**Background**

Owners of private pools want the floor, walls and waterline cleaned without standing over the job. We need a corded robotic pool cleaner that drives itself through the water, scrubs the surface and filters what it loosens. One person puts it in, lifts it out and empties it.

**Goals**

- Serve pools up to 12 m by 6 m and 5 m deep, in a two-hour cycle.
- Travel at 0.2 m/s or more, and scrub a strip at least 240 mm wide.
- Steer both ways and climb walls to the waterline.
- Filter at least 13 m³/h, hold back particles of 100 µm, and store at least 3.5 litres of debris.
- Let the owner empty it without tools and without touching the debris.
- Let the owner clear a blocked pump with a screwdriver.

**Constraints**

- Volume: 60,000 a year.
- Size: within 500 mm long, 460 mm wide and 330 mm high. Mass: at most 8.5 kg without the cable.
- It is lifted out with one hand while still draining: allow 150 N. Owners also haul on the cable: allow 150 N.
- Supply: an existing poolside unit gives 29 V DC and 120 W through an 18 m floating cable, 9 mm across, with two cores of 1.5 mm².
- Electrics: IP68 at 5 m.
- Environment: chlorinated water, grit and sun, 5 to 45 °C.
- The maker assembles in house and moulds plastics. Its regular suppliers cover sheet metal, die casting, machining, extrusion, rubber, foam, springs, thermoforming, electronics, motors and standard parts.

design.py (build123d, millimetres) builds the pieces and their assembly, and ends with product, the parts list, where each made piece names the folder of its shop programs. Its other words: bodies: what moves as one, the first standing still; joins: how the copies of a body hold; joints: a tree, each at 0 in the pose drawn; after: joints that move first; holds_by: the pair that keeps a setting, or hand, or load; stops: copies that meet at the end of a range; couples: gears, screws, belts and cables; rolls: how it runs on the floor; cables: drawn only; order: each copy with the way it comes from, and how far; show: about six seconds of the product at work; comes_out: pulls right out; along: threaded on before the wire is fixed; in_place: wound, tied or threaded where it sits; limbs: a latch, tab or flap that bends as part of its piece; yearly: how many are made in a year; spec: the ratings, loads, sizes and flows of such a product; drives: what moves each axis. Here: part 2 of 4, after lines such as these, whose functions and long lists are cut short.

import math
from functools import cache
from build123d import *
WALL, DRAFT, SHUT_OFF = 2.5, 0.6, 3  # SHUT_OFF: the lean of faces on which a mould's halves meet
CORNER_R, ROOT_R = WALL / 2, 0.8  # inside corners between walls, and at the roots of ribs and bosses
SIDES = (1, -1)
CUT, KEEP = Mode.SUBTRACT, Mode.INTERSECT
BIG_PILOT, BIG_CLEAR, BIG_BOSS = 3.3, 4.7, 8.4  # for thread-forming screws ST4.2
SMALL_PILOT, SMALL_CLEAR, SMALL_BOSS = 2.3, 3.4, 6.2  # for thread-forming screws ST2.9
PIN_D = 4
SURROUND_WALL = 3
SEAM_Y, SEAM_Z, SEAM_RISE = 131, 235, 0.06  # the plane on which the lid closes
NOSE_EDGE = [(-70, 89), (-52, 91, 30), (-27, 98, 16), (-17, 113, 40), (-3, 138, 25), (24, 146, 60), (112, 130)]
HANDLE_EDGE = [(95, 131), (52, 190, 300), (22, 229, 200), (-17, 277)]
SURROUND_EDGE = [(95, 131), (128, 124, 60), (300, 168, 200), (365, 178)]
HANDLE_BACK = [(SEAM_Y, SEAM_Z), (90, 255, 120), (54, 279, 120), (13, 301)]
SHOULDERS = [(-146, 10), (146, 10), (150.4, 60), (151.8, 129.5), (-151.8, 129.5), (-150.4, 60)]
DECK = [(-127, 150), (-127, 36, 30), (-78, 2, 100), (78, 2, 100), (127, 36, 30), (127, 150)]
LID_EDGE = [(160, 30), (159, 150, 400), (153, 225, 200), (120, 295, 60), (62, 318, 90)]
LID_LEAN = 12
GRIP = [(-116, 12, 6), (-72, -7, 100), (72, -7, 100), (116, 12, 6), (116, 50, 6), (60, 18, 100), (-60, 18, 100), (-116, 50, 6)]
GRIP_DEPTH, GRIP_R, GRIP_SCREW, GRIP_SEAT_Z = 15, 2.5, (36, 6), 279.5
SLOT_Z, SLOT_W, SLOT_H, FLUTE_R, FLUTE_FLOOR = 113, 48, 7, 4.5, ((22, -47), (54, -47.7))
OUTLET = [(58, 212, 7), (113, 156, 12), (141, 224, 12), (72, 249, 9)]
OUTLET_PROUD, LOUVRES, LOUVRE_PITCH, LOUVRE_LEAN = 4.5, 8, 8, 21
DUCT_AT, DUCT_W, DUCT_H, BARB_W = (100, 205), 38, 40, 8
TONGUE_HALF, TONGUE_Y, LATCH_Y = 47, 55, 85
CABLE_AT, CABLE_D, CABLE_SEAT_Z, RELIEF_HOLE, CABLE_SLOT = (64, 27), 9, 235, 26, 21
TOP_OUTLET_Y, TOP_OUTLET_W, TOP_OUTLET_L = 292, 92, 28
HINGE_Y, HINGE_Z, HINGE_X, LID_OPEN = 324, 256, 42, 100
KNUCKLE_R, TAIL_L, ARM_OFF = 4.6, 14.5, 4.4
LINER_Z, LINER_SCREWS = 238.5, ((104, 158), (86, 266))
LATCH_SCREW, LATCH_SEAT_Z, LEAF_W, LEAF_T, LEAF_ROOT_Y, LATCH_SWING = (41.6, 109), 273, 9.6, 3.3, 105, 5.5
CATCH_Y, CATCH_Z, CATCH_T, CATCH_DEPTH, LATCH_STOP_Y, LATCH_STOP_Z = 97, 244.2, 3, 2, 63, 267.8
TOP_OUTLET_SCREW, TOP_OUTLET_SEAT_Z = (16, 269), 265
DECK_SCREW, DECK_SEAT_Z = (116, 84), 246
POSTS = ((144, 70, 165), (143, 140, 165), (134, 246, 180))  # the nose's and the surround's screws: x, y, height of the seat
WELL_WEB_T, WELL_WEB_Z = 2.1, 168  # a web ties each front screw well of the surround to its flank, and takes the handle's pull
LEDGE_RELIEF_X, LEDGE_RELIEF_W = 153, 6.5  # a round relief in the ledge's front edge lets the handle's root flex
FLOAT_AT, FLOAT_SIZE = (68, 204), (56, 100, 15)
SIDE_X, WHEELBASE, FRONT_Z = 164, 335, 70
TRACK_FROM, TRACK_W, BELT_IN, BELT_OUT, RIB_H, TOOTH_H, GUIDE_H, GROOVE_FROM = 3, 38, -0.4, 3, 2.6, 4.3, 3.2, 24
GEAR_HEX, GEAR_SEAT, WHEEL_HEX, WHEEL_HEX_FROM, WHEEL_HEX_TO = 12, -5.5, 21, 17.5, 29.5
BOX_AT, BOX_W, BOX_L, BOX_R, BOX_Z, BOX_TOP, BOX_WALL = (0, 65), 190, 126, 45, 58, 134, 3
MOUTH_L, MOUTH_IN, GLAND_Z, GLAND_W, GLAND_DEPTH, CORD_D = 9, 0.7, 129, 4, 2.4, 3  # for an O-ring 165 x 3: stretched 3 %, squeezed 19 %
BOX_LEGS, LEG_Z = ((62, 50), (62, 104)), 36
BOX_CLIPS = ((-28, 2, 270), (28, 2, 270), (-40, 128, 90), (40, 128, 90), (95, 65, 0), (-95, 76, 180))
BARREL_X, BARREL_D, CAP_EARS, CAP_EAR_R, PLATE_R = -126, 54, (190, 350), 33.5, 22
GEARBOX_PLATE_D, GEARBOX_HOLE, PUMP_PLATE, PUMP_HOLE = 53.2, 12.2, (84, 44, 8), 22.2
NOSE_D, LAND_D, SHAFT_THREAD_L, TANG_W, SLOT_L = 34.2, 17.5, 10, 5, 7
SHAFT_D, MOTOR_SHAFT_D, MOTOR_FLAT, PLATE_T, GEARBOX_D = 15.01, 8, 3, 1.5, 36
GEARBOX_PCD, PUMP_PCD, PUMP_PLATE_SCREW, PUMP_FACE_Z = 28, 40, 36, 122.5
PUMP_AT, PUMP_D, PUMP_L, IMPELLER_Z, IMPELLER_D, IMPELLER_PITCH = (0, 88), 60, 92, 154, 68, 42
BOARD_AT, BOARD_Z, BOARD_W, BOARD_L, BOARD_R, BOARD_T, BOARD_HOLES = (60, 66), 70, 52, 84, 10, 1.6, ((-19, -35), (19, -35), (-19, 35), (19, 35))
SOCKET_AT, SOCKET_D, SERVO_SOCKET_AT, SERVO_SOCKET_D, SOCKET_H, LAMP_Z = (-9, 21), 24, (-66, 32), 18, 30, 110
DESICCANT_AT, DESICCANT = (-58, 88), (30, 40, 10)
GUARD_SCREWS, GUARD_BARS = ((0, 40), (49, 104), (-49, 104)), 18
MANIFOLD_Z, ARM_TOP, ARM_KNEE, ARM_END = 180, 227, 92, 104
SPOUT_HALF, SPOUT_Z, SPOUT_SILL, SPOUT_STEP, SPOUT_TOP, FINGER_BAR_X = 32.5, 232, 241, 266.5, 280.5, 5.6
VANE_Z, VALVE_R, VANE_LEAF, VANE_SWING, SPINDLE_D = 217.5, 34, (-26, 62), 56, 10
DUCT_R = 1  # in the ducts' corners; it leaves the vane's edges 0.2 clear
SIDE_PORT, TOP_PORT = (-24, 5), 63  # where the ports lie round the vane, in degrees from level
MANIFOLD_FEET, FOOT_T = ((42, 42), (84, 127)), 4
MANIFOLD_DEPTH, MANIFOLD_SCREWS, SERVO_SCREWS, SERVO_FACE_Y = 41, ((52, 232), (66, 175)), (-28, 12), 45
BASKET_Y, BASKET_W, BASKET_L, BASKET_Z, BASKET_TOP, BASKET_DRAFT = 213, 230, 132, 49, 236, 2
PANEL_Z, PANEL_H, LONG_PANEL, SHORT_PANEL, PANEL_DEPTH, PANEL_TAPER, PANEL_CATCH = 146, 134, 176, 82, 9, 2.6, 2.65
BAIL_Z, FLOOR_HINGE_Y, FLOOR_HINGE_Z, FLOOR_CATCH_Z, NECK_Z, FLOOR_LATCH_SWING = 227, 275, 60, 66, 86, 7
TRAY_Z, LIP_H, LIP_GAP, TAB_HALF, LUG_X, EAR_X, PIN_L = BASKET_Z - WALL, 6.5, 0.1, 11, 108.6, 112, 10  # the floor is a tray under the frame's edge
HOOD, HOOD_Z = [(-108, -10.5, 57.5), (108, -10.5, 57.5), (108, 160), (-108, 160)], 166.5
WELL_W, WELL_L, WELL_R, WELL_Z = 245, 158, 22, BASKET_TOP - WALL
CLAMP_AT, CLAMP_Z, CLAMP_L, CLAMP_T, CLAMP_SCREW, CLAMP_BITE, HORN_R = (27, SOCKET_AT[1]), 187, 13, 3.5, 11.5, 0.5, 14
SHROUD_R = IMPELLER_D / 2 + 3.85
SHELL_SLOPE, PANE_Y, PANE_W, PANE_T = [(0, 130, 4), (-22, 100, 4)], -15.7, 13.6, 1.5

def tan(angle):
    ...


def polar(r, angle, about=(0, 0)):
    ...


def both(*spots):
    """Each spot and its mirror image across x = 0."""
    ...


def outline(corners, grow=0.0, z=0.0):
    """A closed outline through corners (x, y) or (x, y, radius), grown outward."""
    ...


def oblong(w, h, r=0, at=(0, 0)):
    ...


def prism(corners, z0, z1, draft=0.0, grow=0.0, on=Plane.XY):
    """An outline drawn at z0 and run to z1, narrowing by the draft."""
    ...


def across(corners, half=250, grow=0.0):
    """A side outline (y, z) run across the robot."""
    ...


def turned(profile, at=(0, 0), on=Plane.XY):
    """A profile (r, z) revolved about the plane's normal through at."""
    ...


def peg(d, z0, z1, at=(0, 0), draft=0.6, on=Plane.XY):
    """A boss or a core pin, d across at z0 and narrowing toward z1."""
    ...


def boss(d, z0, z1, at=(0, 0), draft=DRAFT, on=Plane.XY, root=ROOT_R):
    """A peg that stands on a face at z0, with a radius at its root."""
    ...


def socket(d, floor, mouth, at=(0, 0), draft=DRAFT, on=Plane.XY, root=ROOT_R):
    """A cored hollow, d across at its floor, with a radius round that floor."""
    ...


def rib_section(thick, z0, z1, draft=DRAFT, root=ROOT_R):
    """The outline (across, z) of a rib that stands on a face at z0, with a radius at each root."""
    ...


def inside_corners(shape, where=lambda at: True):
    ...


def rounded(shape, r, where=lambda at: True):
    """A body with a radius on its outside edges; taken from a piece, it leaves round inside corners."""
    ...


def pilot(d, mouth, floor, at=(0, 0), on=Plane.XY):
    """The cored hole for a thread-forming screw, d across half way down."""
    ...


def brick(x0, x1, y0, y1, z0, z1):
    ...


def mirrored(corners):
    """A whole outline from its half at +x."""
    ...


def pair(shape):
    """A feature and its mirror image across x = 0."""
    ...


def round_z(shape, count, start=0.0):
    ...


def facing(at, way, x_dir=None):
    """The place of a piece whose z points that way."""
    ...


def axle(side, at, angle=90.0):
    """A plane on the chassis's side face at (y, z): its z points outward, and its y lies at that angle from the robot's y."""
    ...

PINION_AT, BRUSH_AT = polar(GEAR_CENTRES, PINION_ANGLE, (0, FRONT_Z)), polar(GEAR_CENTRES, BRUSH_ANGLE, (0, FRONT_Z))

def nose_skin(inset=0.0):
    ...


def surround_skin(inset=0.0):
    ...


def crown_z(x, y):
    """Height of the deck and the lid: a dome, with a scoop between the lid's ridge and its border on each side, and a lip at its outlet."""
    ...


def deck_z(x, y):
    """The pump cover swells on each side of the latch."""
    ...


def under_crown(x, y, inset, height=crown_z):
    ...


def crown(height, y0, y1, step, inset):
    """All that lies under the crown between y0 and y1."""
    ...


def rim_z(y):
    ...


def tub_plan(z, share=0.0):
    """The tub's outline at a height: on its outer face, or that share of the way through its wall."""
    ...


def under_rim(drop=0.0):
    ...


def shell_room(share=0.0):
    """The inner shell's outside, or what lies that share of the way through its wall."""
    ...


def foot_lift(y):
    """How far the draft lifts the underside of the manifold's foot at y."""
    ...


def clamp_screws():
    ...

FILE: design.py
def shroud_bore():
    return turned([(0, HOOD_Z - WALL), (SHROUD_R + 0.9, HOOD_Z - WALL), (SHROUD_R, HOOD_Z - WALL + 1.5), (SHROUD_R - 0.17, MANIFOLD_Z), (0, MANIFOLD_Z)], PUMP_AT)


def make_inner_shell():
    """Closes the tub from above, so that the pump draws through the basket, whose rim it seats."""
    feet, (x, y), seat = [((x, y), MANIFOLD_Z + foot_lift(y)) for x, y in both(*MANIFOLD_FEET)], CLAMP_AT, CLAMP_Z
    beam = across([(-6, HOOD_Z - 1), (-6, HOOD_Z + 2), (y - 15, seat), (y + 15, seat), (y + 21, MANIFOLD_Z - 1), (PUMP_AT[1] - 20, MANIFOLD_Z - 1), (PUMP_AT[1] - 20, HOOD_Z - 1)])
    with BuildPart() as shell:
        add(prism(tub_plan(rim_z(320)), 95, 190, DRAFT) & under_rim(-WALL))
        add(shell_room())
        fillet(inside_corners(shell.part, lambda at: at.Z > 105), CORNER_R)
        add([shell_room(1), under_rim()], mode=CUT)
        add([boss(SMALL_BOSS + 0.4, HOOD_Z, z, at) for at, z in feet])
        add(boss(2 * SHROUD_R + 4.6, HOOD_Z, MANIFOLD_Z - 0.2, PUMP_AT, root=CORNER_R))  # collar, close round the pump's shroud
        add([beam & (Pos(x + s * 4.6, 0) * prism(rib_section(2.4, HOOD_Z, 200), -100, 20, on=Plane.XZ)) for s in SIDES] + [peg(BIG_BOSS + 0.4, HOOD_Z - 1, seat, at) for at in clamp_screws()])  # the cable clamp's cradle
        add([peg(CABLE_D, x - 10, x + 10, (y, CLAMP_Z + CLAMP_BITE), 0, Plane.YZ), shroud_bore()] + [pilot(BIG_PILOT, seat, HOOD_Z + 4, at) for at in clamp_screws()], mode=CUT)
        add([pilot(SMALL_PILOT, z, HOOD_Z + 0.5, at) for at, z in feet] + [peg(BIG_CLEAR + 0.7, z - WALL - 1, z + 1, (x, y), 0) for x, y, z in both(*POSTS)], mode=CUT)
        add(prism(oblong(8, 5.6, 1, (0, PANE_Y)), 103, 120, -1), mode=CUT)  # for the lamp's light
        add(prism(oblong(BASKET_W + 1.6, BASKET_L, 4.5, (0, BASKET_Y)), WELL_Z - WALL, WELL_Z, grow=2), mode=CUT)
        add([peg(d + 0.5, HOOD_Z, HOOD_Z - WALL, at, -10) for at, d in ((SOCKET_AT, SOCKET_D), (SERVO_SOCKET_AT, SERVO_SOCKET_D))], mode=CUT)
    return shell.part


def make_lamp_pane():
    """Closes the lamp's hole in the inner shell, and lets its light through"""
    with BuildPart() as pane:
        with BuildSketch():
            RectangleRounded(PANE_W, PANE_W, 2)
        extrude(amount=PANE_T)
        with BuildSketch():
            Circle(3.7)
        extrude(amount=-0.7, taper=10)
    return pane.part


def pane_place():
    high, low = (Vector(0, *at[:2]) for at in SHELL_SLOPE)
    along = (high - low).normalized()
    out = Vector(0, -along.Z, along.Y)
    foot = low + out * WALL
    return facing(foot + along * ((PANE_Y - foot.Y) / along.Y), out, (1, 0, 0))


def clamp_run(section, angle):
    """A section (y, z) run through the cable clamp, and on up its horn."""
    end = CLAMP_AT[0] + CLAMP_L / 2
    mouth = Plane.YZ.offset(end) * Face(section)
    return Solid.extrude(mouth, (-CLAMP_L, 0, 0)) + Solid.revolve(mouth, angle, Axis((end, 0, CLAMP_Z + HORN_R), (0, -1, 0)))


def clamp_hollow():
    y, r = CLAMP_AT[1], CABLE_D / 2
    return clamp_run(outline([(y - r - 0.2, CLAMP_Z - 8), (y + r + 0.2, CLAMP_Z - 8), *[(y + s * r, CLAMP_Z + r - CLAMP_BITE, r - 0.1) for s in SIDES]]), 31)


def make_cable_clamp():
    """Two screws draw it onto the cable, so that pull and twist go into the body and not into the plug; the cable bends up round its horn."""
    y, r = CLAMP_AT[1], CABLE_D / 2 + WALL
    with BuildPart() as clamp:
        add(prism(oblong(CLAMP_L, 2 * CLAMP_SCREW + 10, 3, CLAMP_AT), CLAMP_Z, CLAMP_Z + CLAMP_T))
        add(clamp_run(outline([(y - r, CLAMP_Z), (y + r, CLAMP_Z), *[(y + s * (r - 0.2), CLAMP_Z + r - CLAMP_BITE, r - 1) for s in SIDES]]), 30))
        add([clamp_hollow()] + [peg(BIG_CLEAR, CLAMP_Z, CLAMP_Z + CLAMP_T, at, 0) for at in clamp_screws()], mode=CUT)
    return clamp.part


# ---- Upper body

def seam_z(y):
    return SEAM_Z + SEAM_RISE * (y - SEAM_Y)


def above_seam(lift, y0=SEAM_Y):
    return across([(y0, seam_z(y0) + lift), (380, seam_z(380) + lift), (380, 330), (y0, 330)])


def deck_crown(inset=0.0):
    return crown(deck_z, -62, 138, 10, inset)


def lid_crown(inset=0.0):
    return crown(crown_z, 40, 340, 5, inset)


def well(at, seat, top, share=0.0):
    """A tube down to a screw's seat: its outside, or what lies that share of the way through its wall."""
    return peg(12.6 - 4 * share, seat + WALL * share, top, at, -DRAFT)


def light_slot(grow, y0, y1, draft=0.0):
    return prism(oblong(SLOT_W, SLOT_H, 2.5, (0, SLOT_Z)), -y0, -y1, draft, grow, Plane.XZ)


def flute():
    """Runs out from the light slot's left end."""
    a, b = (Vector(x, y - FLUTE_R, SLOT_Z) for x, y in FLUTE_FLOOR)
    return Solid.make_cylinder(FLUTE_R, (b - a).length, Plane(origin=a, x_dir=(0, 0, 1), z_dir=b - a))


def cable_slot(grow, draft):
    """The pump cover is slotted for the cable, and a tongue of the nose fills the slot."""
    return prism(oblong(CABLE_SLOT, 28, at=(CABLE_AT[0], CABLE_AT[1] - 14)), 212, 240, draft, grow)


def relief_hole():
    return peg(RELIEF_HOLE, 230, 245, CABLE_AT, 0)


def below_nose(lift=0.0):
    return across(NOSE_EDGE + [(112, 40), (-70, 40)], grow=lift)


def above_lug():
    """The room above the nose's lug for the pump cover's screw."""
    return prism(oblong(24, 18, at=(DECK[-1][0] - 12.75, DECK_SCREW[1])), DECK_SEAT_Z, 290, -SHUT_OFF)


def make_nose():
    x, y, seat = POSTS[0]
    seam = [(u - 0.5, v - 0.3, *r) for u, v, *r in HANDLE_EDGE[1:]]
    with BuildPart() as nose:
        add(nose_skin())
        add(deck_crown(), mode=KEEP)
        add(nose_skin(WALL) & deck_crown(WALL) - pair(well((x, y), seat, 280)), mode=CUT)
        add(below_nose(), mode=CUT)
        add(across([(101, 122), *seam, (-17, 320), (320, 320), (320, 40), (101, 40)]) - prism(SHOULDERS, 30, 330), mode=CUT)
        add(prism(DECK, 190, 300), mode=CUT)
        add((deck_room(0) & cable_slot(0, DRAFT)) - [deck_room(WALL), relief_hole()])
        lug = (prism(oblong(22, 16, 1, (DECK[-1][0] - 8.2, DECK_SCREW[1])), 265, DECK_SEAT_Z - WALL, DRAFT) & deck_crown(1)) - above_lug()
        add(pair(lug + peg(BIG_BOSS, DECK_SEAT_Z - 1, DECK_SEAT_Z - 15.5, DECK_SCREW)))
        add(pair(pilot(BIG_PILOT, DECK_SEAT_Z, DECK_SEAT_Z - 14.5, DECK_SCREW)), mode=CUT)
        add(pair(well((x, y), seat, 281, 1)) + pair(peg(BIG_CLEAR, seat - 1, seat + 4, (x, y), 0)), mode=CUT)
        add([light_slot(0, -60, -40), *pair(flute())], mode=CUT)
    return nose.part


def make_light_window():
    """Built with z pointing forward, from the inside of the nose."""
    with BuildPart() as window:
        with BuildSketch():
            RectangleRounded(SLOT_W + 6, SLOT_H + 5, 3)
        extrude(amount=-1.5)
        with BuildSketch():
            RectangleRounded(SLOT_W - 0.1, SLOT_H - 0.1, 2.45)
        extrude(amount=3)
        add(prism(oblong(SLOT_W - 3.4, SLOT_H - 3.4, 1), -1.5, 1.3, 1), mode=CUT)
    return window.part


def cable_seat(inset=0.0):
    return prism(oblong(34, 36, 9, (CABLE_AT[0], CABLE_AT[1] + 1)), CABLE_SEAT_Z - inset, 205 - inset, -6, -inset)


def cable_recess(grow=0.0):
    return peg(38 + 2 * grow, CABLE_SEAT_Z - grow, 290, (CABLE_AT[0], CABLE_AT[1] + 2), -12)


@cache
def deck_room(inset):
    return deck_crown(inset) + cable_seat(inset) - cable_recess(inset)


def tongue_notch(front, narrower=0.0):
    half = TONGUE_HALF + 0.5 - narrower
    return prism(mirrored([(half, front, 3), (half, 175)]), CATCH_Z + CATCH_T, 300, -DRAFT)


def latch_room():
    """What lies above the catch's ledges and above the stops."""
    over_ledges = rounded(tongue_notch(LATCH_STOP_Y + WALL - 0.2, 0.15), CORNER_R, lambda at: at.Z < LATCH_STOP_Z and at.Y < SEAM_Y)
    return [over_ledges, tongue_notch(TONGUE_Y) & brick(-60, 60, 0, 200, LATCH_STOP_Z, 300)]


def catch_block():
    """The block from which latch_room leaves the ledge for the latch's left hook, its wall and the stop for the latch's pad. Its open sides lean"""
    inner, outer, high = SPOUT_HALF + 4.2, TONGUE_HALF + 2.9, 50
    ends = [outline([(inner - lean, LATCH_STOP_Y - lean), (outer + draft, LATCH_STOP_Y - lean, 4), (outer + draft, CATCH_Y + lean), (inner - lean, CATCH_Y + lean)], z=CATCH_Z + up)
            for up in (0, high) for lean, draft in [(up * tan(SHUT_OFF), up * tan(DRAFT))]]
    return Solid.make_loft(ends, ruled=True)


def make_pump_cover():
    rib = prism(oblong(DECK_SCREW[0] - TONGUE_HALF - 6, 2.1, at=((DECK_SCREW[0] + TONGUE_HALF) / 2 - 2, DECK_SCREW[1])), 285, CATCH_Z + 8, 0.5)
    hollow = deck_room(WALL) - pair(catch_block()) - pair(rib) - pair(well(DECK_SCREW, DECK_SEAT_Z, 290))
    with BuildPart() as cover:
        add(deck_room(0))
        add(rounded(hollow, ROOT_R, lambda at: at.Z > CATCH_Z and CABLE_AT[1] < at.Y < SEAM_Y and abs(at.X) < DECK[-1][0]), mode=CUT)
        add(prism(DECK, 190, 300, grow=-0.4), mode=KEEP)
        add(brick(-150, 150, SHOULDERS[3][1], 170, 230, 300), mode=CUT)
        add([tongue_notch(TONGUE_Y) - pair(catch_block()), *latch_room()], mode=CUT)
        add(pair(well(DECK_SCREW, DECK_SEAT_Z, 291, 1)) + pair(peg(BIG_CLEAR, 240, 250, DECK_SCREW, 0)) + [relief_hole(), cable_slot(0.2, -DRAFT)], mode=CUT)
    return cover.part


def make_strain_relief():
    """Sits on the cable before its plug is moulded on, and guards it at the deck; the cable clamp beneath takes the pull."""
    bore, neck = CABLE_D / 2, RELIEF_HOLE / 2
    with BuildPart() as relief:
        with BuildSketch(Plane.XZ):
            Polygon((bore, 3.5), (bore + 2, 3.5), (16, 1.4), (16, 0), (neck, 0), (neck, -WALL), (neck + 0.8, -WALL), (neck + 0.8, -WALL - 1), (neck - 1, -6), (neck - 2.4, -6), (neck - 2.6, -0.4),
                    (bore + 2.6, -0.2), (bore + 2, -11), (bore, -11), align=None)
        revolve(axis=Axis.Z)
    return relief.part


def duct_window(grow, x0, x1, draft=0.0):
    return prism(oblong(DUCT_W, DUCT_H, 4, DUCT_AT), x0, x1, draft, grow, Plane.YZ)


def hinge_bore(d, x0, x1):
    return peg(d, x0, x1, (HINGE_Y, HINGE_Z), 0, Plane.YZ)


def surround_keep(grow=0.0):
    return across(SURROUND_EDGE + [(365, seam_z(365))] + HANDLE_BACK + [(HANDLE_BACK[-1][0], 320), (-40, 320), (-40, 280)] + HANDLE_EDGE[:0:-1], grow=grow)


def tail_slots():
    """The lid's tails swing down into these, and land square on their front ends."""
    sweep_room = hinge_bore(2 * TAIL_L + 3, 0, 100) & brick(0, 100, HINGE_Y - KNUCKLE_R, 380, 0, 300)
    return [s for way in SIDES for s in pair(sweep_room & prism(oblong(4.6, 60, at=(HINGE_X + way * ARM_OFF, HINGE_Y)), 240, 275, -DRAFT))]


def make_surround():
    """The grey flanks and rear, which rise into the handle."""
    wells = [((x, y), z) for x, y, z in both(*POSTS[1:])]
    ear = [(HINGE_Y - 6, seam_z(HINGE_Y) - 1.5), (HINGE_Y + 4.9, seam_z(HINGE_Y) - 1.5), *[(HINGE_Y + s * KNUCKLE_R, HINGE_Z + KNUCKLE_R, KNUCKLE_R - 0.1) for s in SIDES]]
    gusset = across([(HINGE_Y - 22, 243), (HINGE_Y + 14, 224), (HINGE_Y + 14, 246)]) & prism(oblong(2.1, 90, at=(HINGE_X, HINGE_Y)), 246, 224, DRAFT)
    web_x, web_y, _ = POSTS[1]
    web = prism(oblong(40, WELL_WEB_T, at=(web_x + 20, web_y)), SEAM_Z, WELL_WEB_Z, 0.5)
    grip_bosses = [peg(SMALL_BOSS, GRIP_SEAT_Z + WALL, 300, at, -DRAFT) for at in both(GRIP_SCREW)]
    hollow = surround_skin(SURROUND_WALL) - above_seam(-WALL) - [well(at, z, 260) for at, z in wells] - pair(gusset) - pair(web) - grip_bosses
    with BuildPart() as surround:
        add(surround_skin())
        add(rounded(hollow, ROOT_R, lambda at: at.Z > (WELL_WEB_Z - 1 if abs(at.Y - web_y) < WELL_WEB_T else 220) and abs(at.Y - SEAM_Y) > 1), mode=CUT)
        add(surround_keep(), mode=KEEP)
        add(prism(oblong(246, 180, 24, (0, 203)), 225, 260), mode=CUT)  # the basket's way
        add(pair(prism(oblong(LEDGE_RELIEF_W, 2 * LEDGE_RELIEF_W, 3.2, (LEDGE_RELIEF_X, SEAM_Y)), SEAM_Z - 4, SEAM_Z + 0.5)), mode=CUT)
        add(tail_slots(), mode=CUT)
        add(pair(across(ear, 10).moved(Pos(HINGE_X, 0, 0)) & prism(oblong(4.2, 40, at=(HINGE_X, HINGE_Y)), 240, 270, DRAFT)))
        add([well(at, z, 261, 1) for at, z in wells] + [peg(BIG_CLEAR, z - 1, z + 4, at, 0) for at, z in wells], mode=CUT)
        add([pilot(SMALL_PILOT, GRIP_SEAT_Z, GRIP_SEAT_Z + WALL + 7.8, at) for at in both(GRIP_SCREW)], mode=CUT)
        add(pair(duct_window(0, 145, 190)) + pair(hinge_bore(PIN_D - 0.04, HINGE_X - 8, HINGE_X + 8)), mode=CUT)
    return surround.part


def grip_hollow(share):
    """The grip's tray, or what lies that share of the way through its wall."""
    tray = prism(GRIP, 300, 235, 2, 1 - 2 * share) - surround_skin(GRIP_DEPTH - 2.2 * share)
    left, right = pair(rounded(tray & brick(0, 200, -50, 100, 200, 310), GRIP_R - 1.5 * share, lambda at: at.X > 1 and at.Z < 299))
    return left + right


def make_handle_grip():
    with BuildPart() as grip:
        add(grip_hollow(0))
        add(grip_hollow(1) - [peg(10.6, GRIP_SEAT_Z + WALL, 265, at, -1) for at in both(GRIP_SCREW)], mode=CUT)
        add(surround_skin(SURROUND_WALL + 0.2), mode=KEEP)
        add([peg(6.6, GRIP_SEAT_Z, 264, at, -1) for at in both(GRIP_SCREW)] + [peg(SMALL_CLEAR, 275, 290, at, 0) for at in both(GRIP_SCREW)], mode=CUT)
    return grip.part


def barb_windows():
    # Openings between an outlet's louvres, through which the mould forms its barbs
    windows = [prism(oblong(1.5, BARB_W + 0.1, at=(DUCT_AT[0] + way * (DUCT_W / 2 + 0.4), DUCT_AT[1])), 163, 190, -SHUT_OFF, on=Plane.YZ) for way in SIDES]
    return [window - surround_skin(SURROUND_WALL + 0.15) for window in windows]


def outlet_bore():
    return duct_window(-2.4, ARM_END - 2, 190, 0.5) & surround_skin(-2)

def make_left_outlet():
    """Louvred bezel, with the duct that clips into the flank."""
    pocket = prism(OUTLET, 195, 145, 1, -3.2, Plane.YZ) - surround_skin(-1.9)
    louvre = prism(oblong(2, 130), 150, 190, DRAFT)
    slats = [Plane.YZ * Pos(DUCT_AT[0] + (k - LOUVRES // 2) * LOUVRE_PITCH, DUCT_AT[1]) * Rot(0, 0, -LOUVRE_LEAN) * louvre for k in range(LOUVRES)]
    with BuildPart() as outlet:
        add(prism(OUTLET, 145, 195, 2, 0.8, Plane.YZ))
        add(surround_skin(-OUTLET_PROUD), mode=KEEP)
        add(surround_skin(-0.1), mode=CUT)
        add((duct_window(-0.8, ARM_END - 1.5, 190, -0.5) & surround_skin(-1)) - [manifold_mouths(way, 0.7) for way in SIDES])
        add(pocket - slats, mode=CUT)
        add([outlet_bore(), *barb_windows()], mode=CUT)
        for way in SIDES:  # barbs
            y = DUCT_AT[0] + way * DUCT_W / 2
            add(prism([(155, y - way), (155, y - way * 0.5), (170, y + way * 0.6), (170, y - way)], DUCT_AT[1] - BARB_W / 2, DUCT_AT[1] + BARB_W / 2) & surround_skin(SURROUND_WALL + 0.15))
    return outlet.part


def make_right_outlet():
    return mirror(make_left_outlet(), Plane.YZ)


def lid_wall(inset=0.0):
    return prism(mirrored(LID_EDGE), 230, 300, LID_LEAN, 1.5 - inset)


def top_outlet_plan(grow, z0, z1, draft):
    return prism(oblong(TOP_OUTLET_W, TOP_OUTLET_L, 5, (0, TOP_OUTLET_Y)), z0, z1, draft, grow)


def hinge_arm_underside():
    """From the lid's wall to the tail's tip; the tail's lower edge stands upright when the lid is open."""
    knee = polar(KNUCKLE_R, LID_OPEN - 180, (HINGE_Y, HINGE_Z))
    return [(310, 246.2), (HINGE_Y - 7, 246.6), (HINGE_Y - 5.5, HINGE_Z - KNUCKLE_R), knee, (*polar(TAIL_L, LID_OPEN - 90, knee), 1.5)]


def hinge_arms():
    arm = across(hinge_arm_underside() + [(HINGE_Y + TAIL_L - 0.5, HINGE_Z + 2.5, 1.5), (HINGE_Y, HINGE_Z + KNUCKLE_R), (310, HINGE_Z + KNUCKLE_R)])
    return [s for way in SIDES for s in pair(arm & prism(oblong(3.9, 60, at=(HINGE_X + way * ARM_OFF, HINGE_Y)), 240, 270, DRAFT))]


def lid_bosses():
    """Place and height of each boss under the lid, and the thickness of what is screwed to it."""
    seats = (LINER_SCREWS, LINER_Z + WALL, WALL), ([LATCH_SCREW], LATCH_SEAT_Z, LEAF_T), ([TOP_OUTLET_SCREW], TOP_OUTLET_SEAT_Z, WALL)
    return [(at, z, thick) for spots, z, thick in seats for at in both(*spots)]


def lid_hollow():
    """The room under the lid, less its bosses and the walls that lead the stream from the manifold's spout to the top outlet"""
    narrow, wide, start, foot = SPOUT_HALF + 1, TOP_OUTLET_W / 2 + 2.5, PUMP_AT[1] + 4, LINER_Z + WALL
    duct_wall = prism([(narrow, start, 1.1), (narrow + 2.4, start, 1.1), (narrow + 2.4, 258, 6), (wide + 2.4, 275, 4), (wide + 2.4, 320, 1.1), (wide, 320, 1.1), (wide, 275.9, 4), (narrow, 258.9, 6)],
                      295, foot, 0.5)
    room = lid_crown(WALL) - pair(duct_wall) - [peg(SMALL_BOSS, z, 300, at, -DRAFT) for at, z, _ in lid_bosses()]
    room = rounded(room, ROOT_R, lambda at: at.Z > foot + 1 and LATCH_Y < at.Y < 330 and abs(at.X) < 150)
    return rounded(room & lid_wall(WALL) & brick(-200, 200, LATCH_Y - 5, 380, 0, 300), ROOT_R, lambda at: at.Z > SEAM_Z and at.Y > LATCH_Y)


def make_lid():
    with BuildPart() as lid:
        add(lid_wall())
        add(lid_crown(), mode=KEEP)
        add(hinge_arms())
        fillet(inside_corners(lid.part), ROOT_R)
        add(lid_hollow(), mode=CUT)
        add(brick(-200, 200, 20, 380, 0, 300) - above_seam(0.4, 10) - brick(-110, 110, 10, 290, 0, 300), mode=CUT)
        add(prism(mirrored([(TONGUE_HALF, LATCH_Y), (TONGUE_HALF, SEAM_Y, 3), (200, SEAM_Y), (200, 380)]), 220, 300), mode=KEEP)
        add([Pos(x, LATCH_Y + 10, crown_z(x, LATCH_Y + 10) - 0.4) * Rot(8, 0, 0) * prism(oblong(2.4, 16, 1), 0, 1.1, 30) for x in (-27, -9, 9, 27)])  # grip ribs
        add([top_outlet_plan(0.3, 255, 290, -DRAFT)] + pair(hinge_bore(PIN_D + 0.25, HINGE_X - 8, HINGE_X + 8)), mode=CUT)
        add([pilot(SMALL_PILOT, z, min(z + 20, under_crown(*at, WALL + 0.3)), at) for at, z, _ in lid_bosses()], mode=CUT)
    return lid.part


def make_lid_liner():
    """Closes the basket from above, and is the floor of the lid's duct."""
    top = LINER_Z + WALL
    plate = mirrored([(SPOUT_HALF + 3.5, SEAM_Y - 0.4), (SPOUT_HALF + 5, SEAM_Y + 1), (121, SEAM_Y + 1, 4), (121, 292.4, 22)])
    with BuildPart() as liner:
        add(prism(plate, LINER_Z, top))
        add(prism(basket_plan((0, BASKET_Y)), LINER_Z, BASKET_TOP, 2, 0.5) - prism(basket_plan((0, BASKET_Y)), LINER_Z, BASKET_TOP, -2, -1.4))  # bears on the basket's rim
        for at in both(FLOAT_AT):
            nest = oblong(*FLOAT_SIZE[:2], 5, at)
            add(prism(nest, top, top + 6, 1, 1.6) - prism(nest, top, top + 6, -1, -0.3))
        with BuildSketch(Plane.XY.offset(LINER_Z)):
            with Locations(*both(*LINER_SCREWS)):
                Circle(SMALL_CLEAR / 2)
        extrude(amount=WALL, mode=CUT)
    return liner.part


def make_float():
    with BuildPart() as block:
        with BuildSketch():
            RectangleRounded(*FLOAT_SIZE[:2], 5)
        extrude(amount=FLOAT_SIZE[2], taper=2)
    return block.part


LEAF_Z, LEAF_X, STEM_Y = LATCH_SEAT_Z - LEAF_T, LATCH_SCREW[0] - LEAF_W / 2, LATCH_Y - 2.2
LATCH_HOOK = [(STEM_Y - 1.4, LEAF_Z + 1), (STEM_Y - 1.4, LEAF_Z - 2)] + [(CATCH_Y + y, CATCH_Z + z) for y, z in (
    (0.5, 7), (0.5, -0.2), (-CATCH_DEPTH, -0.2), (-CATCH_DEPTH, -1), (1.2, -6), (3.7, -6), (3.7, 8.6))] + [(STEM_Y + 1.9, LEAF_Z - 0.5), (STEM_Y + 1.9, LEAF_Z + 1)]


def beside_hook():
    """The left hook's room, outward from its drafted inner face."""
    return prism(oblong(40, 200, at=(LEAF_X + 20.1, LATCH_Y)), LEAF_Z + 1, CATCH_Z - 7, DRAFT)


def make_latch():
    """Pressed down, the pad bends two leaves, and the hooks swing off the pump cover's ledges. They catch under the leaves' middle, so that a pull on the lid doesn't turn them."""
    end = LATCH_SCREW[1] + 6
    with BuildPart() as latch:
        add(prism(oblong(2 * TONGUE_HALF, LATCH_Y - TONGUE_Y - 1, 3, (0, (TONGUE_Y + LATCH_Y) / 2)), 266, 290, DRAFT))
        add(lid_crown(WALL), mode=CUT)
        stem = [(STEM_Y + 1.6, 290), (STEM_Y + 1.9, LEAF_Z), (STEM_Y - 1.5, LEAF_Z), (STEM_Y - 1.8, 290)]  # stem
        add(across(stem) & prism(oblong(2 * (LEAF_X + LEAF_W), 200, at=(0, LATCH_Y)), LEAF_Z, 290, DRAFT))
        add(pair(prism([(LEAF_X, STEM_Y), (LEAF_X + LEAF_W, STEM_Y), (LEAF_X + LEAF_W, end, 2), (LEAF_X, end, 2)], LEAF_Z, LATCH_SEAT_Z, 1)))
        add(pair(prism(LATCH_HOOK, LEAF_X, LEAF_X + LEAF_W - 0.2, DRAFT, on=Plane.YZ) & beside_hook()))
        add(lid_crown(), mode=KEEP)
        fillet(inside_corners(latch.part, lambda at: at.Z > LATCH_SEAT_Z - 0.1 and abs(at.X) < LATCH_SCREW[0] + 1), ROOT_R)  # under the pad, and at the leaves' roots
        add([peg(SMALL_CLEAR, LEAF_Z, LATCH_SEAT_Z, at, 1) for at in both(LATCH_SCREW)], mode=CUT)
    return latch.part


def make_top_outlet():
    foot = TOP_OUTLET_SEAT_Z - WALL
    with BuildPart() as outlet:
        add(top_outlet_plan(0.2, foot, 285, DRAFT))
        add(top_outlet_plan(-2, foot, 285, -DRAFT), mode=CUT)
        add([prism(oblong(1.9, TOP_OUTLET_L - 2, at=(x, TOP_OUTLET_Y)), foot, 285, DRAFT) for x in range(-30, 31, 15)])
        fillet(inside_corners(outlet.part, lambda at: foot + 1 < at.Z < 284), ROOT_R)
        add(across([(276, 281), (310, 270), (310, 290), (276, 290)]), mode=CUT)
        with BuildSketch(Plane.XY.offset(foot)):
            with Locations((0, TOP_OUTLET_SCREW[1] + 2.5)):
                RectangleRounded(44, 15, 2)
            with Locations(*both(TOP_OUTLET_SCREW)):
                Circle(SMALL_CLEAR / 2, mode=CUT)
        extrude(amount=WALL)
        fillet(inside_corners(outlet.part, lambda at: at.Z > foot + WALL - 0.1), ROOT_R)
    return outlet.part


# ---- Sealed motor unit

BOX_PLAN = oblong(BOX_W, BOX_L, BOX_R, BOX_AT)
COVER_TOP = BOX_TOP + BOX_WALL
BARREL_MOUTH = -BARREL_X - SIDE_X
PLATE_SEAT = BARREL_MOUTH - 8
GEARBOX_FACE = PLATE_SEAT - PLATE_T
BEAD = 1.4  # round the cover's edge, for the clips
BEARING_SEAT_D, BEARING_W = 27.96, 7  # two 6902 bearings and a 15 x 28 x 7 seal, pressed in
SHAFT_FROM, INNER_BEARING_AT, OUTER_BEARING_AT, SEAL_AT, SEAT_MOUTH = PLATE_SEAT + 1.5, -37, -22, -14.5, -5.5
BOX_SHOULDER, POT_FLOOR, POT_D = BOX_TOP - MOUTH_L - BOX_WALL, PUMP_FACE_Z - PUMP_L - 1.5, PUMP_D + 2.6
GEARBOX_SLEEVE = (GEARBOX_FACE - 4, GEARBOX_FACE - 27)
CAP_SCREWS = [polar(PLATE_R, a) for a in (90, 210, 330)]
GEARBOX_SCREWS = [polar(GEARBOX_PCD / 2, a) for a in (45, 135, 225, 315)]
PUMP_SCREWS = [polar(PUMP_PCD / 2, a) for a in (45, 135, 225, 315)]
EAR_SPOTS = [polar(CAP_EAR_R, a) for a in CAP_EARS]
DRIVE = axle(-1, PINION_AT)
LAMP_Y = BOX_AT[1] - BOX_L / 2 + (BOX_SHOULDER - LAMP_Z) * tan(1)


def pot(wall=0.0):
    """The bore of the pot in which the pump motor stands, or what lies a wall outside it."""
    return socket(POT_D + 2 * wall, POT_FLOOR - wall, BOX_Z + 5, PUMP_AT, 1, root=BOX_WALL / 2 + wall)


def housing_body(share=0.0):
    """The housing with its pot: its outside, or what lies that share of the way through its wall."""
    wall = share * BOX_WALL
    body = prism(BOX_PLAN, BOX_SHOULDER, BOX_Z + wall, 1, -wall) & across([(-17, 105), (40, 33), (160, 33), (160, 160), (-17, 160)], grow=-wall)
    return rounded(body, 1.5 * BOX_WALL - wall, lambda at: at.Z < 110) + pot(BOX_WALL - wall)


def barrel_bore():
    return DRIVE * turned([(0, BARREL_MOUTH + 1), (BARREL_D / 2 + 1.1, BARREL_MOUTH + 1), (BARREL_D / 2 + 0.1, BARREL_MOUTH - 0.8), (BARREL_D / 2 - 0.6, -109), (0, -109)])


def lamp_bore():
    return peg(8.3, 5, -9, (0, LAMP_Z), 0, Plane.XZ)


def housing_mouth():
    """The bore on which the cover's O-ring seals, with a lead-in of 20 degrees."""
    shelf, lead = BOX_TOP - MOUTH_L, BOX_TOP - 2.4
    bore = prism(BOX_PLAN, shelf, lead, -DRAFT, -MOUTH_IN - (GLAND_Z - shelf) * tan(DRAFT))
    return rounded(bore, ROOT_R, lambda at: at.Z < GLAND_Z - 3) + [prism(BOX_PLAN, lead, BOX_TOP + 0.5, -20, (lead - GLAND_Z) * tan(DRAFT) - MOUTH_IN), prism(BOX_PLAN, BOX_SHOULDER, shelf, 0, -BOX_WALL)]


def make_motor_housing():
    floor = BOX_Z + BOX_WALL
    with BuildPart() as housing:
        add(housing_body())
        add([prism(BOX_PLAN, BOX_SHOULDER, BOX_TOP - 3, -1, 2.4), prism(BOX_PLAN, BOX_TOP - 3, BOX_TOP, 0, 6)])
        fillet(inside_corners(housing.part, lambda at: at.Z > BOX_Z + 1), ROOT_R)
        fillet(inside_corners(housing.part), BOX_WALL / 2)
        add(DRIVE * peg(BARREL_D + 5, BARREL_MOUTH, -109, draft=-DRAFT))
        fillet(inside_corners(housing.part), 1)
        add([DRIVE * prism(oblong(SMALL_BOSS + 4, SMALL_BOSS, 3, (x - math.copysign(2, x), y)), BARREL_MOUTH, BARREL_MOUTH - 11, -DRAFT) for x, y in EAR_SPOTS])
        add([boss(BIG_BOSS + 0.6, BOX_Z, LEG_Z, at, root=CORNER_R) for at in both(*BOX_LEGS)])
        add([housing_body(1), housing_mouth(), barrel_bore(), lamp_bore()], mode=CUT)
        add([boss(SMALL_BOSS + 0.2, floor, BOARD_Z, (BOARD_AT[0] + x, BOARD_AT[1] + y)) for x, y in BOARD_HOLES])
        nest = oblong(*DESICCANT[:2], 3, DESICCANT_AT)
        add(prism(nest, floor - 1, floor + 7, 1, 1.6) - prism(nest, floor - 1, floor + 7, -1, -0.4))
        fillet(housing.edges(Select.NEW), ROOT_R)
        add([pilot(SMALL_PILOT, BOARD_Z, floor - 0.5, (BOARD_AT[0] + x, BOARD_AT[1] + y)) for x, y in BOARD_HOLES], mode=CUT)
        add([pilot(BIG_PILOT, LEG_Z, BOX_Z - 0.5, at) for at in both(*BOX_LEGS)], mode=CUT)
        add([DRIVE * pilot(SMALL_PILOT, BARREL_MOUTH, BARREL_MOUTH - 8.5, at) for at in EAR_SPOTS], mode=CUT)
    return housing.part


def cover_gland(reach=GLAND_DEPTH):
    """The O-ring's groove round the cover's spigot."""
    low, high = GLAND_Z - GLAND_W / 2, GLAND_Z + GLAND_W / 2
    groove = prism(BOX_PLAN, low, high, 0, reach - MOUTH_IN - GLAND_DEPTH) - prism(BOX_PLAN, low, high, 0, -MOUTH_IN - GLAND_DEPTH)
    return groove.fillet(0.6, [edge for face in groove.faces() for wire in face.inner_wires() for edge in wire.edges()])


def make_housing_cover():
    plate_bosses = [(PUMP_AT[0] + s * PUMP_PLATE_SCREW, PUMP_AT[1]) for s in SIDES]
    seat, end = PUMP_FACE_Z + PLATE_T, BOX_TOP - MOUTH_L + 0.2
    with BuildPart() as cover:
        add(prism(BOX_PLAN, BOX_TOP, COVER_TOP + BEAD, DRAFT, 6))
        add(prism(BOX_PLAN, COVER_TOP, COVER_TOP + BEAD, 0, 3.5), mode=CUT)  # leaves the bead behind which the clips catch
        nibs = [brick(3.6, 5.8, s * 8.3, s * 10, COVER_TOP, COVER_TOP + 2 * BEAD) for s in SIDES]  # keep each clip in its place
        add([Pos(x, y) * Rot(0, 0, a) * nib for x, y, a in BOX_CLIPS for nib in nibs])
        spigot = rounded(prism(BOX_PLAN, BOX_TOP, end, DRAFT, -MOUTH_IN - 0.12), ROOT_R, lambda at: at.Z < GLAND_Z)
        add(spigot - [prism(BOX_PLAN, BOX_TOP, end, -DRAFT, -MOUTH_IN - GLAND_DEPTH - 2), cover_gland()])
        add([prism(oblong(BOX_W - 9, 2, at=(0, 56)), BOX_TOP, BOX_TOP - 6, 1)] + [prism(oblong(2.4, BOX_L - 9, at=(x, BOX_AT[1])), BOX_TOP, BOX_TOP - deep, DRAFT) for x, deep in both((24, 8.5), (49, 7.5))])  # ribs against the water's pressure
        add([peg(27, BOX_TOP, seat + 0.5, PUMP_AT), boss(23.4, COVER_TOP, COVER_TOP + 6.5, PUMP_AT, root=CORNER_R)])
        add([peg(BIG_BOSS, BOX_TOP, seat, at) for at in plate_bosses] + [peg(SMALL_BOSS, BOX_TOP, BOX_TOP - 7.5, at) for at in GUARD_SCREWS])
        fillet(inside_corners(cover.part, lambda at: at.Z < BOX_TOP - 1).filter_by(lambda edge: abs((edge % 0.5).Z) > 0.9), CORNER_R)
        fillet(inside_corners(cover.part, lambda at: abs(at.Z - BOX_TOP) < 0.1), 1)
        add([socket(22.1, BOX_TOP, seat, PUMP_AT, root=CORNER_R), peg(11, seat, COVER_TOP, PUMP_AT, 0), socket(18, COVER_TOP, COVER_TOP + 7, PUMP_AT, 0, root=0.4)], mode=CUT)
        add([peg(16.3, BOX_TOP, COVER_TOP, SOCKET_AT, 0), peg(12.3, BOX_TOP, COVER_TOP, SERVO_SOCKET_AT, 0)], mode=CUT)  # for bulkhead sockets M16 and M12
        add([pilot(SMALL_PILOT, seat, BOX_TOP, at) for at in plate_bosses] + [pilot(SMALL_PILOT, COVER_TOP, COVER_TOP - 8, at) for at in GUARD_SCREWS], mode=CUT)
    return cover.part


def make_pump_sleeve():
    """Filled silicone, 1.5 W/m K: leads the pump motor's heat into the wetted wall of its pot."""
    top = BOX_Z + BOX_WALL
    with BuildPart() as sleeve:
        add(socket(POT_D + 0.1, POT_FLOOR, top, draft=1, root=BOX_WALL / 2))
        add([peg(PUMP_D - 0.3, POT_FLOOR + 1.3, top, draft=0), peg(PUMP_D + 1.6, top, top - 4, draft=15)], mode=CUT)
        add(peg(PUMP_D - 8, POT_FLOOR, top, draft=-1), mode=CUT)  # leaves a lip, which the motor traps on the pot's floor
        add(brick(-0.8, 0.8, 0, PUMP_D, POT_FLOOR, top), mode=CUT)  # lets the air out of the pot
    return sleeve.part


def make_gearbox_sleeve():
    """Filled silicone, 1.5 W/m K: leads the gearmotor's heat into the wetted wall of its barrel."""
    start, end = GEARBOX_SLEEVE
    with BuildPart() as sleeve:
        add(peg(BARREL_D + 0.25, start, end))
        chamfer(sleeve.faces().sort_by(Axis.Z)[0].edges(), 1)
        add([peg(GEARBOX_D - 0.8, start, end, draft=0), peg(3, start, end, (0, BARREL_D / 2), 0)], mode=CUT)  # the groove vents the cap
    return sleeve.part


def make_housing_clip():
    """x points out from the edge of the housing's flange, y up from its joint."""
    lip = BOX_WALL + BEAD
    jaws = [(2.4, -5.2, 1.5), (2.4, lip + 2.2, 1.5), (-5.8, lip + 2.2), (-5.8, lip + 1), (-3.4, 3.15), (-2.6, 3.15), (-2.6, lip), (0.2, lip), (0.2, -3), (-3.2, -3, 1), (-3.2, -5.2)]
    with BuildPart() as clip:
        add([prism(jaws, 0, 8, 0.5), prism(jaws, 0, -8, 0.5)])
    return clip.part


def make_drive_cap():
    """Carries the gearmotor, the drive shaft's two bearings and its seal; its nose pilots the unit in the chassis."""
    face, r, back, nose, seat = BARREL_MOUTH + BOX_WALL, BARREL_D / 2, INNER_BEARING_AT - BOX_WALL, NOSE_D / 2, BEARING_SEAT_D / 2
    with BuildPart() as cap:
        with BuildSketch(Plane.XY.offset(BARREL_MOUTH)):
            Circle(r + 2.5)
            for x, y in EAR_SPOTS:
                with Locations((x - math.copysign(3, x), y)):
                    SlotOverall(SMALL_BOSS + 7, SMALL_BOSS + 1)
        extrude(amount=BOX_WALL)
        add(turned([(r - 0.05, BARREL_MOUTH), (r - 0.1, PLATE_SEAT + 3.6), (r - 2, PLATE_SEAT + 3.6), (r - 2.04, PLATE_SEAT), (r - 4, PLATE_SEAT), (r - 4.1, BARREL_MOUTH)]))  # spigot, with the O-ring's seat
        add([peg(SMALL_BOSS - 0.4, BARREL_MOUTH, PLATE_SEAT, at) for at in CAP_SCREWS])
        add(turned([(0, back), (nose - 1, back), (nose - 0.9, face), (nose + 0.35, face), (nose, -3), (nose - 0.03, -0.8), (nose - 0.8, 0), (0, 0)]))
        add(turned([(0, back), (seat - 1.6, back), (seat - 1.6, INNER_BEARING_AT), (seat, INNER_BEARING_AT), (seat, SEAT_MOUTH), (seat + 0.6, 0), (0, 0)]), mode=CUT)
        add([pilot(SMALL_PILOT, PLATE_SEAT, PLATE_SEAT + 9, at) for at in CAP_SCREWS] + [peg(SMALL_CLEAR, BARREL_MOUTH, face, at, 0) for at in EAR_SPOTS], mode=CUT)
    return cap.part


def make_gearmotor_plate():
    with BuildPart() as plate:
        with BuildSketch():
            Circle(GEARBOX_PLATE_D / 2)
            Circle(GEARBOX_HOLE / 2, mode=CUT)
            with Locations(*CAP_SCREWS, *GEARBOX_SCREWS):
                Circle(SMALL_CLEAR / 2, mode=CUT)
        extrude(amount=PLATE_T)
    return plate.part


def make_pump_plate():
    with BuildPart() as plate:
        with BuildSketch():
            RectangleRounded(*PUMP_PLATE)
            Circle(PUMP_HOLE / 2, mode=CUT)
            with Locations(*PUMP_SCREWS, *both((PUMP_PLATE_SCREW, 0))):
                Circle(SMALL_CLEAR / 2, mode=CUT)
        extrude(amount=PLATE_T)
    return plate.part


def make_drive_shaft():
    """Runs in two bearings of its own; the gearmotor's tang floats in its slot, and takes none of the pinion's side load."""
    r, land, thread_end = SHAFT_D / 2, LAND_D / 2, TRACK_FROM - SHAFT_THREAD_L
    with BuildPart() as shaft:
        with BuildSketch(Plane.XZ):
            Polygon((0, SHAFT_FROM), (r - 0.5, SHAFT_FROM), (r, SHAFT_FROM + 0.5), (r, INNER_BEARING_AT + BEARING_W), (land, INNER_BEARING_AT + BEARING_W), (land, OUTER_BEARING_AT), (r, OUTER_BEARING_AT),
                    (r, GEAR_SEAT - 1), (6.9, GEAR_SEAT), (6.9, TRACK_FROM - 0.8), (6.1, TRACK_FROM), (2, TRACK_FROM), (2, thread_end), (1.65, thread_end), (1.65, thread_end - 3), (0, thread_end - 3.6), align=None)
        revolve(axis=Axis.Z)
        with BuildSketch(Plane.XY.offset(GEAR_SEAT)):
            Circle(land)
            RegularPolygon((GEAR_HEX - 0.02) / 2, 6, major_radius=False, mode=CUT)
        extrude(amount=10, mode=CUT)
        with BuildSketch(Plane.XY.offset(SHAFT_FROM)):
            Rectangle(LAND_D, TANG_W + 0.2)
        extrude(amount=SLOT_L, mode=CUT)
    return shaft.part


def flatted(d, flat, z0, z1, draft=0.0):
    """A shaft, or its socket, with a flat toward +y."""
    return peg(d, z0, z1, draft=draft) & prism(oblong(2 * d, 2 * d, at=(0, flat - d)), z0, z1, draft)


def blade(r0, r1, below, above, past=0):
    """A solid along one blade's helix, from below to above its middle."""
    sections = []
    for k in range(7):
        angle = -past + (90 + 2 * past) * k / 6
        z = 2 + IMPELLER_PITCH * angle / 360
        sections.append(Rot(0, 0, -angle) * (Plane.XZ * outline([(r0, z + below), (r1, z + below), (r1, z + above), (r0, z + above)])))
    return Solid.make_loft(sections)


def make_impeller():
    top = 14 + WALL + 1
    with BuildPart() as impeller:
        add(turned([(0, 0), (12, 0), (11.8, top, 1.5), (0, top)]))
        add(round_z(blade(11, IMPELLER_D / 2, -1.1, 1.1), 3))
        add(turned([(6.5, 0), (9.6, 0), (9.4, 14.5), (6.7, 14.5)]), mode=CUT)
        add([flatted(MOTOR_SHAFT_D + 0.32, MOTOR_FLAT + 0.16, 0, 14, DRAFT), peg(4.5, 14, top, draft=0)], mode=CUT)
    return impeller.part


def make_impeller_guard():
    """Slotted intake, and the shroud in which the impeller runs and on which the manifold is piloted."""
    top, bore = COVER_TOP + WALL, IMPELLER_D / 2 + 1
    bar = prism([(bore + 3.65, COVER_TOP + 1), (bore + 7.4, COVER_TOP + 1), (bore + 6.5, IMPELLER_Z), (bore + 2, IMPELLER_Z + 12), (bore + 2, IMPELLER_Z + 0.5), (bore + 2.8, IMPELLER_Z - 1)], -2, 2, on=Plane.XZ)
    with BuildPart() as guard:
        add(prism(mirrored([(24, 34, 20), (56, 80, 30), (56, 108, 7), (24, 131, 20)]), COVER_TOP, top))
        add(peg(2 * bore + 7.3, COVER_TOP, top, PUMP_AT, 0), mode=CUT)
        add(turned([(bore + 0.3, IMPELLER_Z), (bore + 2.8, IMPELLER_Z), (bore + 2.4, MANIFOLD_Z + 2.2), (bore + 1.8, MANIFOLD_Z + 3), (bore - 0.05, MANIFOLD_Z + 3)], PUMP_AT))
        add([Pos(*PUMP_AT) * b for b in round_z(bar & prism(oblong(200, 2.4), COVER_TOP, 170, DRAFT), GUARD_BARS)])
        add([peg(SMALL_CLEAR, COVER_TOP, top, at, 0) for at in GUARD_SCREWS], mode=CUT)
    return guard.part


SPLIT = Plane.XZ.offset(-PUMP_AT[1])  # where the manifold's halves meet: (x, z), with its normal forward


def manifold_plan(way, inset=0.0):
    y, end = PUMP_AT[1], DUCT_AT[0] + way * (DUCT_W / 2 - 0.3)
    return prism(mirrored([(160, y - way * 10), (160, end), (ARM_KNEE, end + way * 0.01, 20), (48, y + way * MANIFOLD_DEPTH, 16)]), 170, 290, 0, -inset)


def drawn(way, corners, grow=0.0, draft=DRAFT):
    """An outline (x, z) on the split, run into the front half for way -1, or the rear half."""
    return prism(corners, 0, -way * 45, draft, grow, SPLIT)


def spout_side(way, inset=0.0):
    """The spout seen from the side: its front half stoops under the pump cover and the latch; its rear half is open above, where the lid is its roof."""
    front = PUMP_AT[1] - MANIFOLD_DEPTH
    top = [(140, 300), (front - 5, 300)] if way > 0 else [(140, SPOUT_STEP + 0.9), (front + 12, SPOUT_STEP, 6), (front - 5, SPOUT_STEP - 14)]
    return across([(front - 5, 160), (140, 160), *top], grow=-inset)


def manifold_mouths(way, grow=0.0):
    """The bounds at which the arms and the spout open. They lean, as the mould's halves shut there."""
    return drawn(way, mirrored([(ARM_END, MANIFOLD_Z - 2), (ARM_END, SPOUT_TOP)]), grow - 0.1, SHUT_OFF)


def manifold_body(way):
    arms = mirrored([(ARM_KNEE, MANIFOLD_Z), (ARM_END, DUCT_AT[1] - DUCT_H / 2), (ARM_END, DUCT_AT[1] + DUCT_H / 2), (ARM_KNEE, ARM_TOP)])
    spout = drawn(way, mirrored([(SPOUT_HALF, SPOUT_Z), (SPOUT_HALF, SPOUT_TOP)])) & spout_side(way)
    return (drawn(way, arms) + [spout, peg(2 * (VALVE_R + WALL), 0, -way * 45, (0, VANE_Z), on=SPLIT)]) & manifold_plan(way)


def manifold_ducts(way, grow=0.0):
    """The vane's chamber, open below to the pump, with a port to each arm and the port to the spout above."""
    floor, roof, inner, hub = MANIFOLD_Z + WALL, ARM_TOP - WALL, SPOUT_HALF - WALL, (0, VANE_Z)
    low, high, top = (polar(VALVE_R, angle, hub) for angle in (*SIDE_PORT, TOP_PORT))
    inlet = mirrored([(37.2, floor), (37.2, floor + 3.5, 4), (low[0] - 4.5, low[1] + 3.5)])
    arm = [low, (40, floor + 3.5, 4), (40, floor, 1.8), (ARM_KNEE - 0.5, floor, 6), (ARM_END + 8, floor + 8.5), (ARM_END + 8, roof - 3.4), (ARM_KNEE, roof, 6),
           (VALVE_R + 1.8, roof, 1.8), (VALVE_R + 2.4, high[1]), (low[0] - 4, high[1]), (low[0] - 4, low[1] + 1)]
    spout = mirrored([(top[0], VANE_Z), (top[0], top[1] + WALL), (inner - 7, SPOUT_SILL + 5.4, 4), (inner, SPOUT_SILL - 2.2, 1.8), (inner, 295)])
    bars = pair(drawn(way, oblong(1.6, 4, at=(FINGER_BAR_X, VANE_Z + VALVE_R + 2.2)), -grow, -0.5))  # keep fingers from the impeller
    chamber = peg(2 * (VALVE_R + grow), 0, -way * 45, hub, 0.5, SPLIT)
    ducts = (chamber + [drawn(way, inlet, grow), *pair(drawn(way, arm, grow))]) & manifold_plan(way, WALL - grow)
    end_wall = prism(oblong(2 * top[0] + 2, 50, at=(0, top[1] - 21)), -way * (MANIFOLD_DEPTH - WALL + grow), -way * 50, on=SPLIT)
    stream = drawn(way, spout, grow) - end_wall if way > 0 else drawn(way, spout, grow) & spout_side(way, WALL - grow) & manifold_plan(way, WALL - grow)
    return ducts + stream - bars


def manifold_inlet():
    return peg(IMPELLER_D + 7.1, MANIFOLD_Z - 3, MANIFOLD_Z + 4, PUMP_AT, 0)


def manifold_half(way):
    foot_x, foot_y = MANIFOLD_FEET[way > 0]
    foot = prism(oblong(13, FOOT_T, at=(foot_x, MANIFOLD_Z + 0.2 + FOOT_T / 2)), 0, PUMP_AT[1] - foot_y - way * 4.5, DRAFT, on=SPLIT)
    with BuildPart() as half:
        add(manifold_body(way))
        fillet(inside_corners(half.part), CORNER_R)
        add(manifold_mouths(way), mode=KEEP)
        add(pair(foot - prism(oblong(SMALL_CLEAR, 20, 1.6, (foot_x, foot_y + way * 8.3)), 170, 190)))
        for x, z in both(*MANIFOLD_SCREWS):
            add(prism(oblong(20, 11, 3, (x + math.copysign(4, x), z + math.copysign(1.4, VANE_Z - z))), 0, -way * WALL, on=SPLIT))
        add(rounded(manifold_ducts(way), DUCT_R, lambda at: abs(at.Y - PUMP_AT[1]) > 1 and abs(at.X) < ARM_END + 7 and (way < 0 or at.Z < SPOUT_SILL)), mode=CUT)
        add([manifold_inlet(), peg(SPINDLE_D + 0.5, -way * 30, -way * 50, (0, VANE_Z), 0, SPLIT)], mode=CUT)
    return half.part


def dowel_spots():
    return [(x + math.copysign(9, x), z) for x, z in both(MANIFOLD_SCREWS[1])]


def make_manifold_front():
    wall_y = MANIFOLD_DEPTH
    with BuildPart() as half:
        add(manifold_half(-1))
        add(prism(mirrored([(SPOUT_HALF - 0.1, SPOUT_STEP - 2), (SPOUT_HALF - 0.1, SPOUT_TOP)]), 0, WALL, on=SPLIT))  # closes the spout's front
        fillet(inside_corners(half.part, lambda at: at.Z > SPOUT_STEP and abs(at.X) < 1), DUCT_R)
        add([peg(SMALL_BOSS, 1, 10, at, on=SPLIT) for at in both(*MANIFOLD_SCREWS)])
        add([boss(SMALL_BOSS + 0.2, wall_y, PUMP_AT[1] - SERVO_FACE_Y + 8, (x, VANE_Z), on=SPLIT) for x in SERVO_SCREWS])
        add([pilot(SMALL_PILOT, 0, 8.5, at, SPLIT) for at in both(*MANIFOLD_SCREWS)] + [peg(3.15, -1, 4, at, 0, SPLIT) for at in dowel_spots()], mode=CUT)
        add([pilot(SMALL_PILOT, PUMP_AT[1] - SERVO_FACE_Y + 8, wall_y + 0.5, (x, VANE_Z), SPLIT) for x in SERVO_SCREWS], mode=CUT)
    return half.part


def make_manifold_rear():
    with BuildPart() as half:
        add(manifold_half(1))
        add([peg(3, -1, 2.5, at, 2, SPLIT) for at in dowel_spots()])
        add([peg(SMALL_CLEAR, 1, -4, at, 0, SPLIT) for at in both(*MANIFOLD_SCREWS)], mode=CUT)
    return half.part


def make_steering_vane():
    """Its z lies along its axis, from the servo's face rearward; its y is up. Upright, its leaves shut both arms; swung, one leaf opens its arm and shuts the spout,
    and the other still shuts its own arm and leaves the pump an opening as large as the impeller's."""
    middle, reach, r, hub = PUMP_AT[1] - SERVO_FACE_Y, MANIFOLD_DEPTH - WALL - 0.4, VALVE_R - 0.5, SPINDLE_D / 2
    lean, end = reach * tan(0.5), middle + MANIFOLD_DEPTH - 0.2
    sleeve = turned([(r - 2.4, middle), (r - 2.4 + lean, middle - reach), (r - lean, middle - reach), (r, middle), (r - lean, middle + reach), (r - 2.4 + lean, middle + reach)])
    sector = [polar(15, VANE_LEAF[0]), polar(60, VANE_LEAF[0]), polar(60, VANE_LEAF[1]), polar(15, VANE_LEAF[1])]
    with BuildPart() as vane:
        add(prism(oblong(2 * r, 20), middle - WALL / 2, middle + WALL / 2) & peg(2 * r - 2.4, 0, end, draft=0))  # web
        add(pair(sleeve & (prism(sector, middle, 0, 0.5) + prism(sector, middle, end, 0.5))))
        add(turned([(0, 0.5), (hub - 0.5, 0.5), (hub, 1), (hub + 0.4, middle), (hub, end), (0, end)]))
        fillet(inside_corners(vane.part), CORNER_R)
        add([flatted(5.9, 2.03, 0, 8), peg(4, 8, 27, draft=0.5), peg(6.2, end, 29.5, draft=0.5)], mode=CUT)
    return vane.part


def make_control_board():
    with BuildPart() as board:
        with BuildSketch():
            RectangleRounded(BOARD_W, BOARD_L, BOARD_R)
            with Locations(*BOARD_HOLES):
                Circle(1.6, mode=CUT)
        extrude(amount=BOARD_T)
    return board.part


# ---- Filter basket, built about its own middle

def basket_plan(at=(0, 0)):
    return oblong(BASKET_W, BASKET_L, 4.5, at)


def basket_body(share=0.0):
    return prism(basket_plan(), BASKET_TOP + share, BASKET_Z - share, BASKET_DRAFT, share * (tan(BASKET_DRAFT) - WALL))


def basket_face(turn):
    """The plane in the middle of a side's window: z outward, y up. turn 0 is the front."""
    half = (BASKET_L, BASKET_W)[turn // 90 % 2] / 2 - (BASKET_TOP - PANEL_Z) * tan(BASKET_DRAFT)
    return Rot(0, 0, turn) * Pos(0, -half, PANEL_Z) * Rot(90 + BASKET_DRAFT, 0, 0)


def pivot_bore(d, y, z, x0=90, x1=125):
    return pair(peg(d, x0, x1, (y, z), 0, Plane.YZ))

def basket_window(turn):
    return basket_face(turn) * prism(oblong((LONG_PANEL, SHORT_PANEL)[turn // 90 % 2], PANEL_H, 3), 0.5, -3.5, PANEL_TAPER, 0.02)


def make_basket_frame():
    catch, y, z = FLOOR_CATCH_Z - PANEL_Z, FLOOR_HINGE_Y - BASKET_Y, FLOOR_HINGE_Z
    lug = [(y - 3.5, z - 3.8), (y + 3.8, z - 3.8, 3.7), (y + 3.8, z + 3.8, 3.7), (y - 3.5, z + 5)]  # for the floor's hinge
    with BuildPart() as frame:
        add([basket_body(), prism(basket_plan(), BASKET_TOP - WALL, BASKET_TOP, 0, 6)])
        rests = [prism(oblong(5.2, 15.9, at=at), BASKET_Z, BAIL_Z - 4, DRAFT) for at in both((97, 65), (97, -65))]  # the handle lies on these
        add(basket_body(1) - rests, mode=CUT)
        add([basket_window(turn) for turn in (0, 90, 180, 270)], mode=CUT)
        add(basket_face(0) * across([(catch, -1), (catch, 1.8), (catch - 0.8, 1.8), (catch - 4.6, 0.1), (catch - 4.6, -1)], 5))  # the floor's catch
        add(pair(prism(lug, LUG_X - 8, LUG_X, on=Plane.YZ)))
        add(pivot_bore(PIN_D + 0.25, 0, BAIL_Z, 105) + pivot_bore(PIN_D - 0.04, y, z, EAR_X - PIN_L), mode=CUT)
    return frame.part


def panel_barb(edge):
    """Catches behind the frame's wall, on the side that lies at x = edge"""
    return prism([(edge + x, z) for x, z in ((-1, -PANEL_CATCH), (0.5, -PANEL_CATCH), (0.5, -PANEL_CATCH - 0.7), (-0.35, -7), (-1, -7))], -8, 8, on=Plane.XZ)
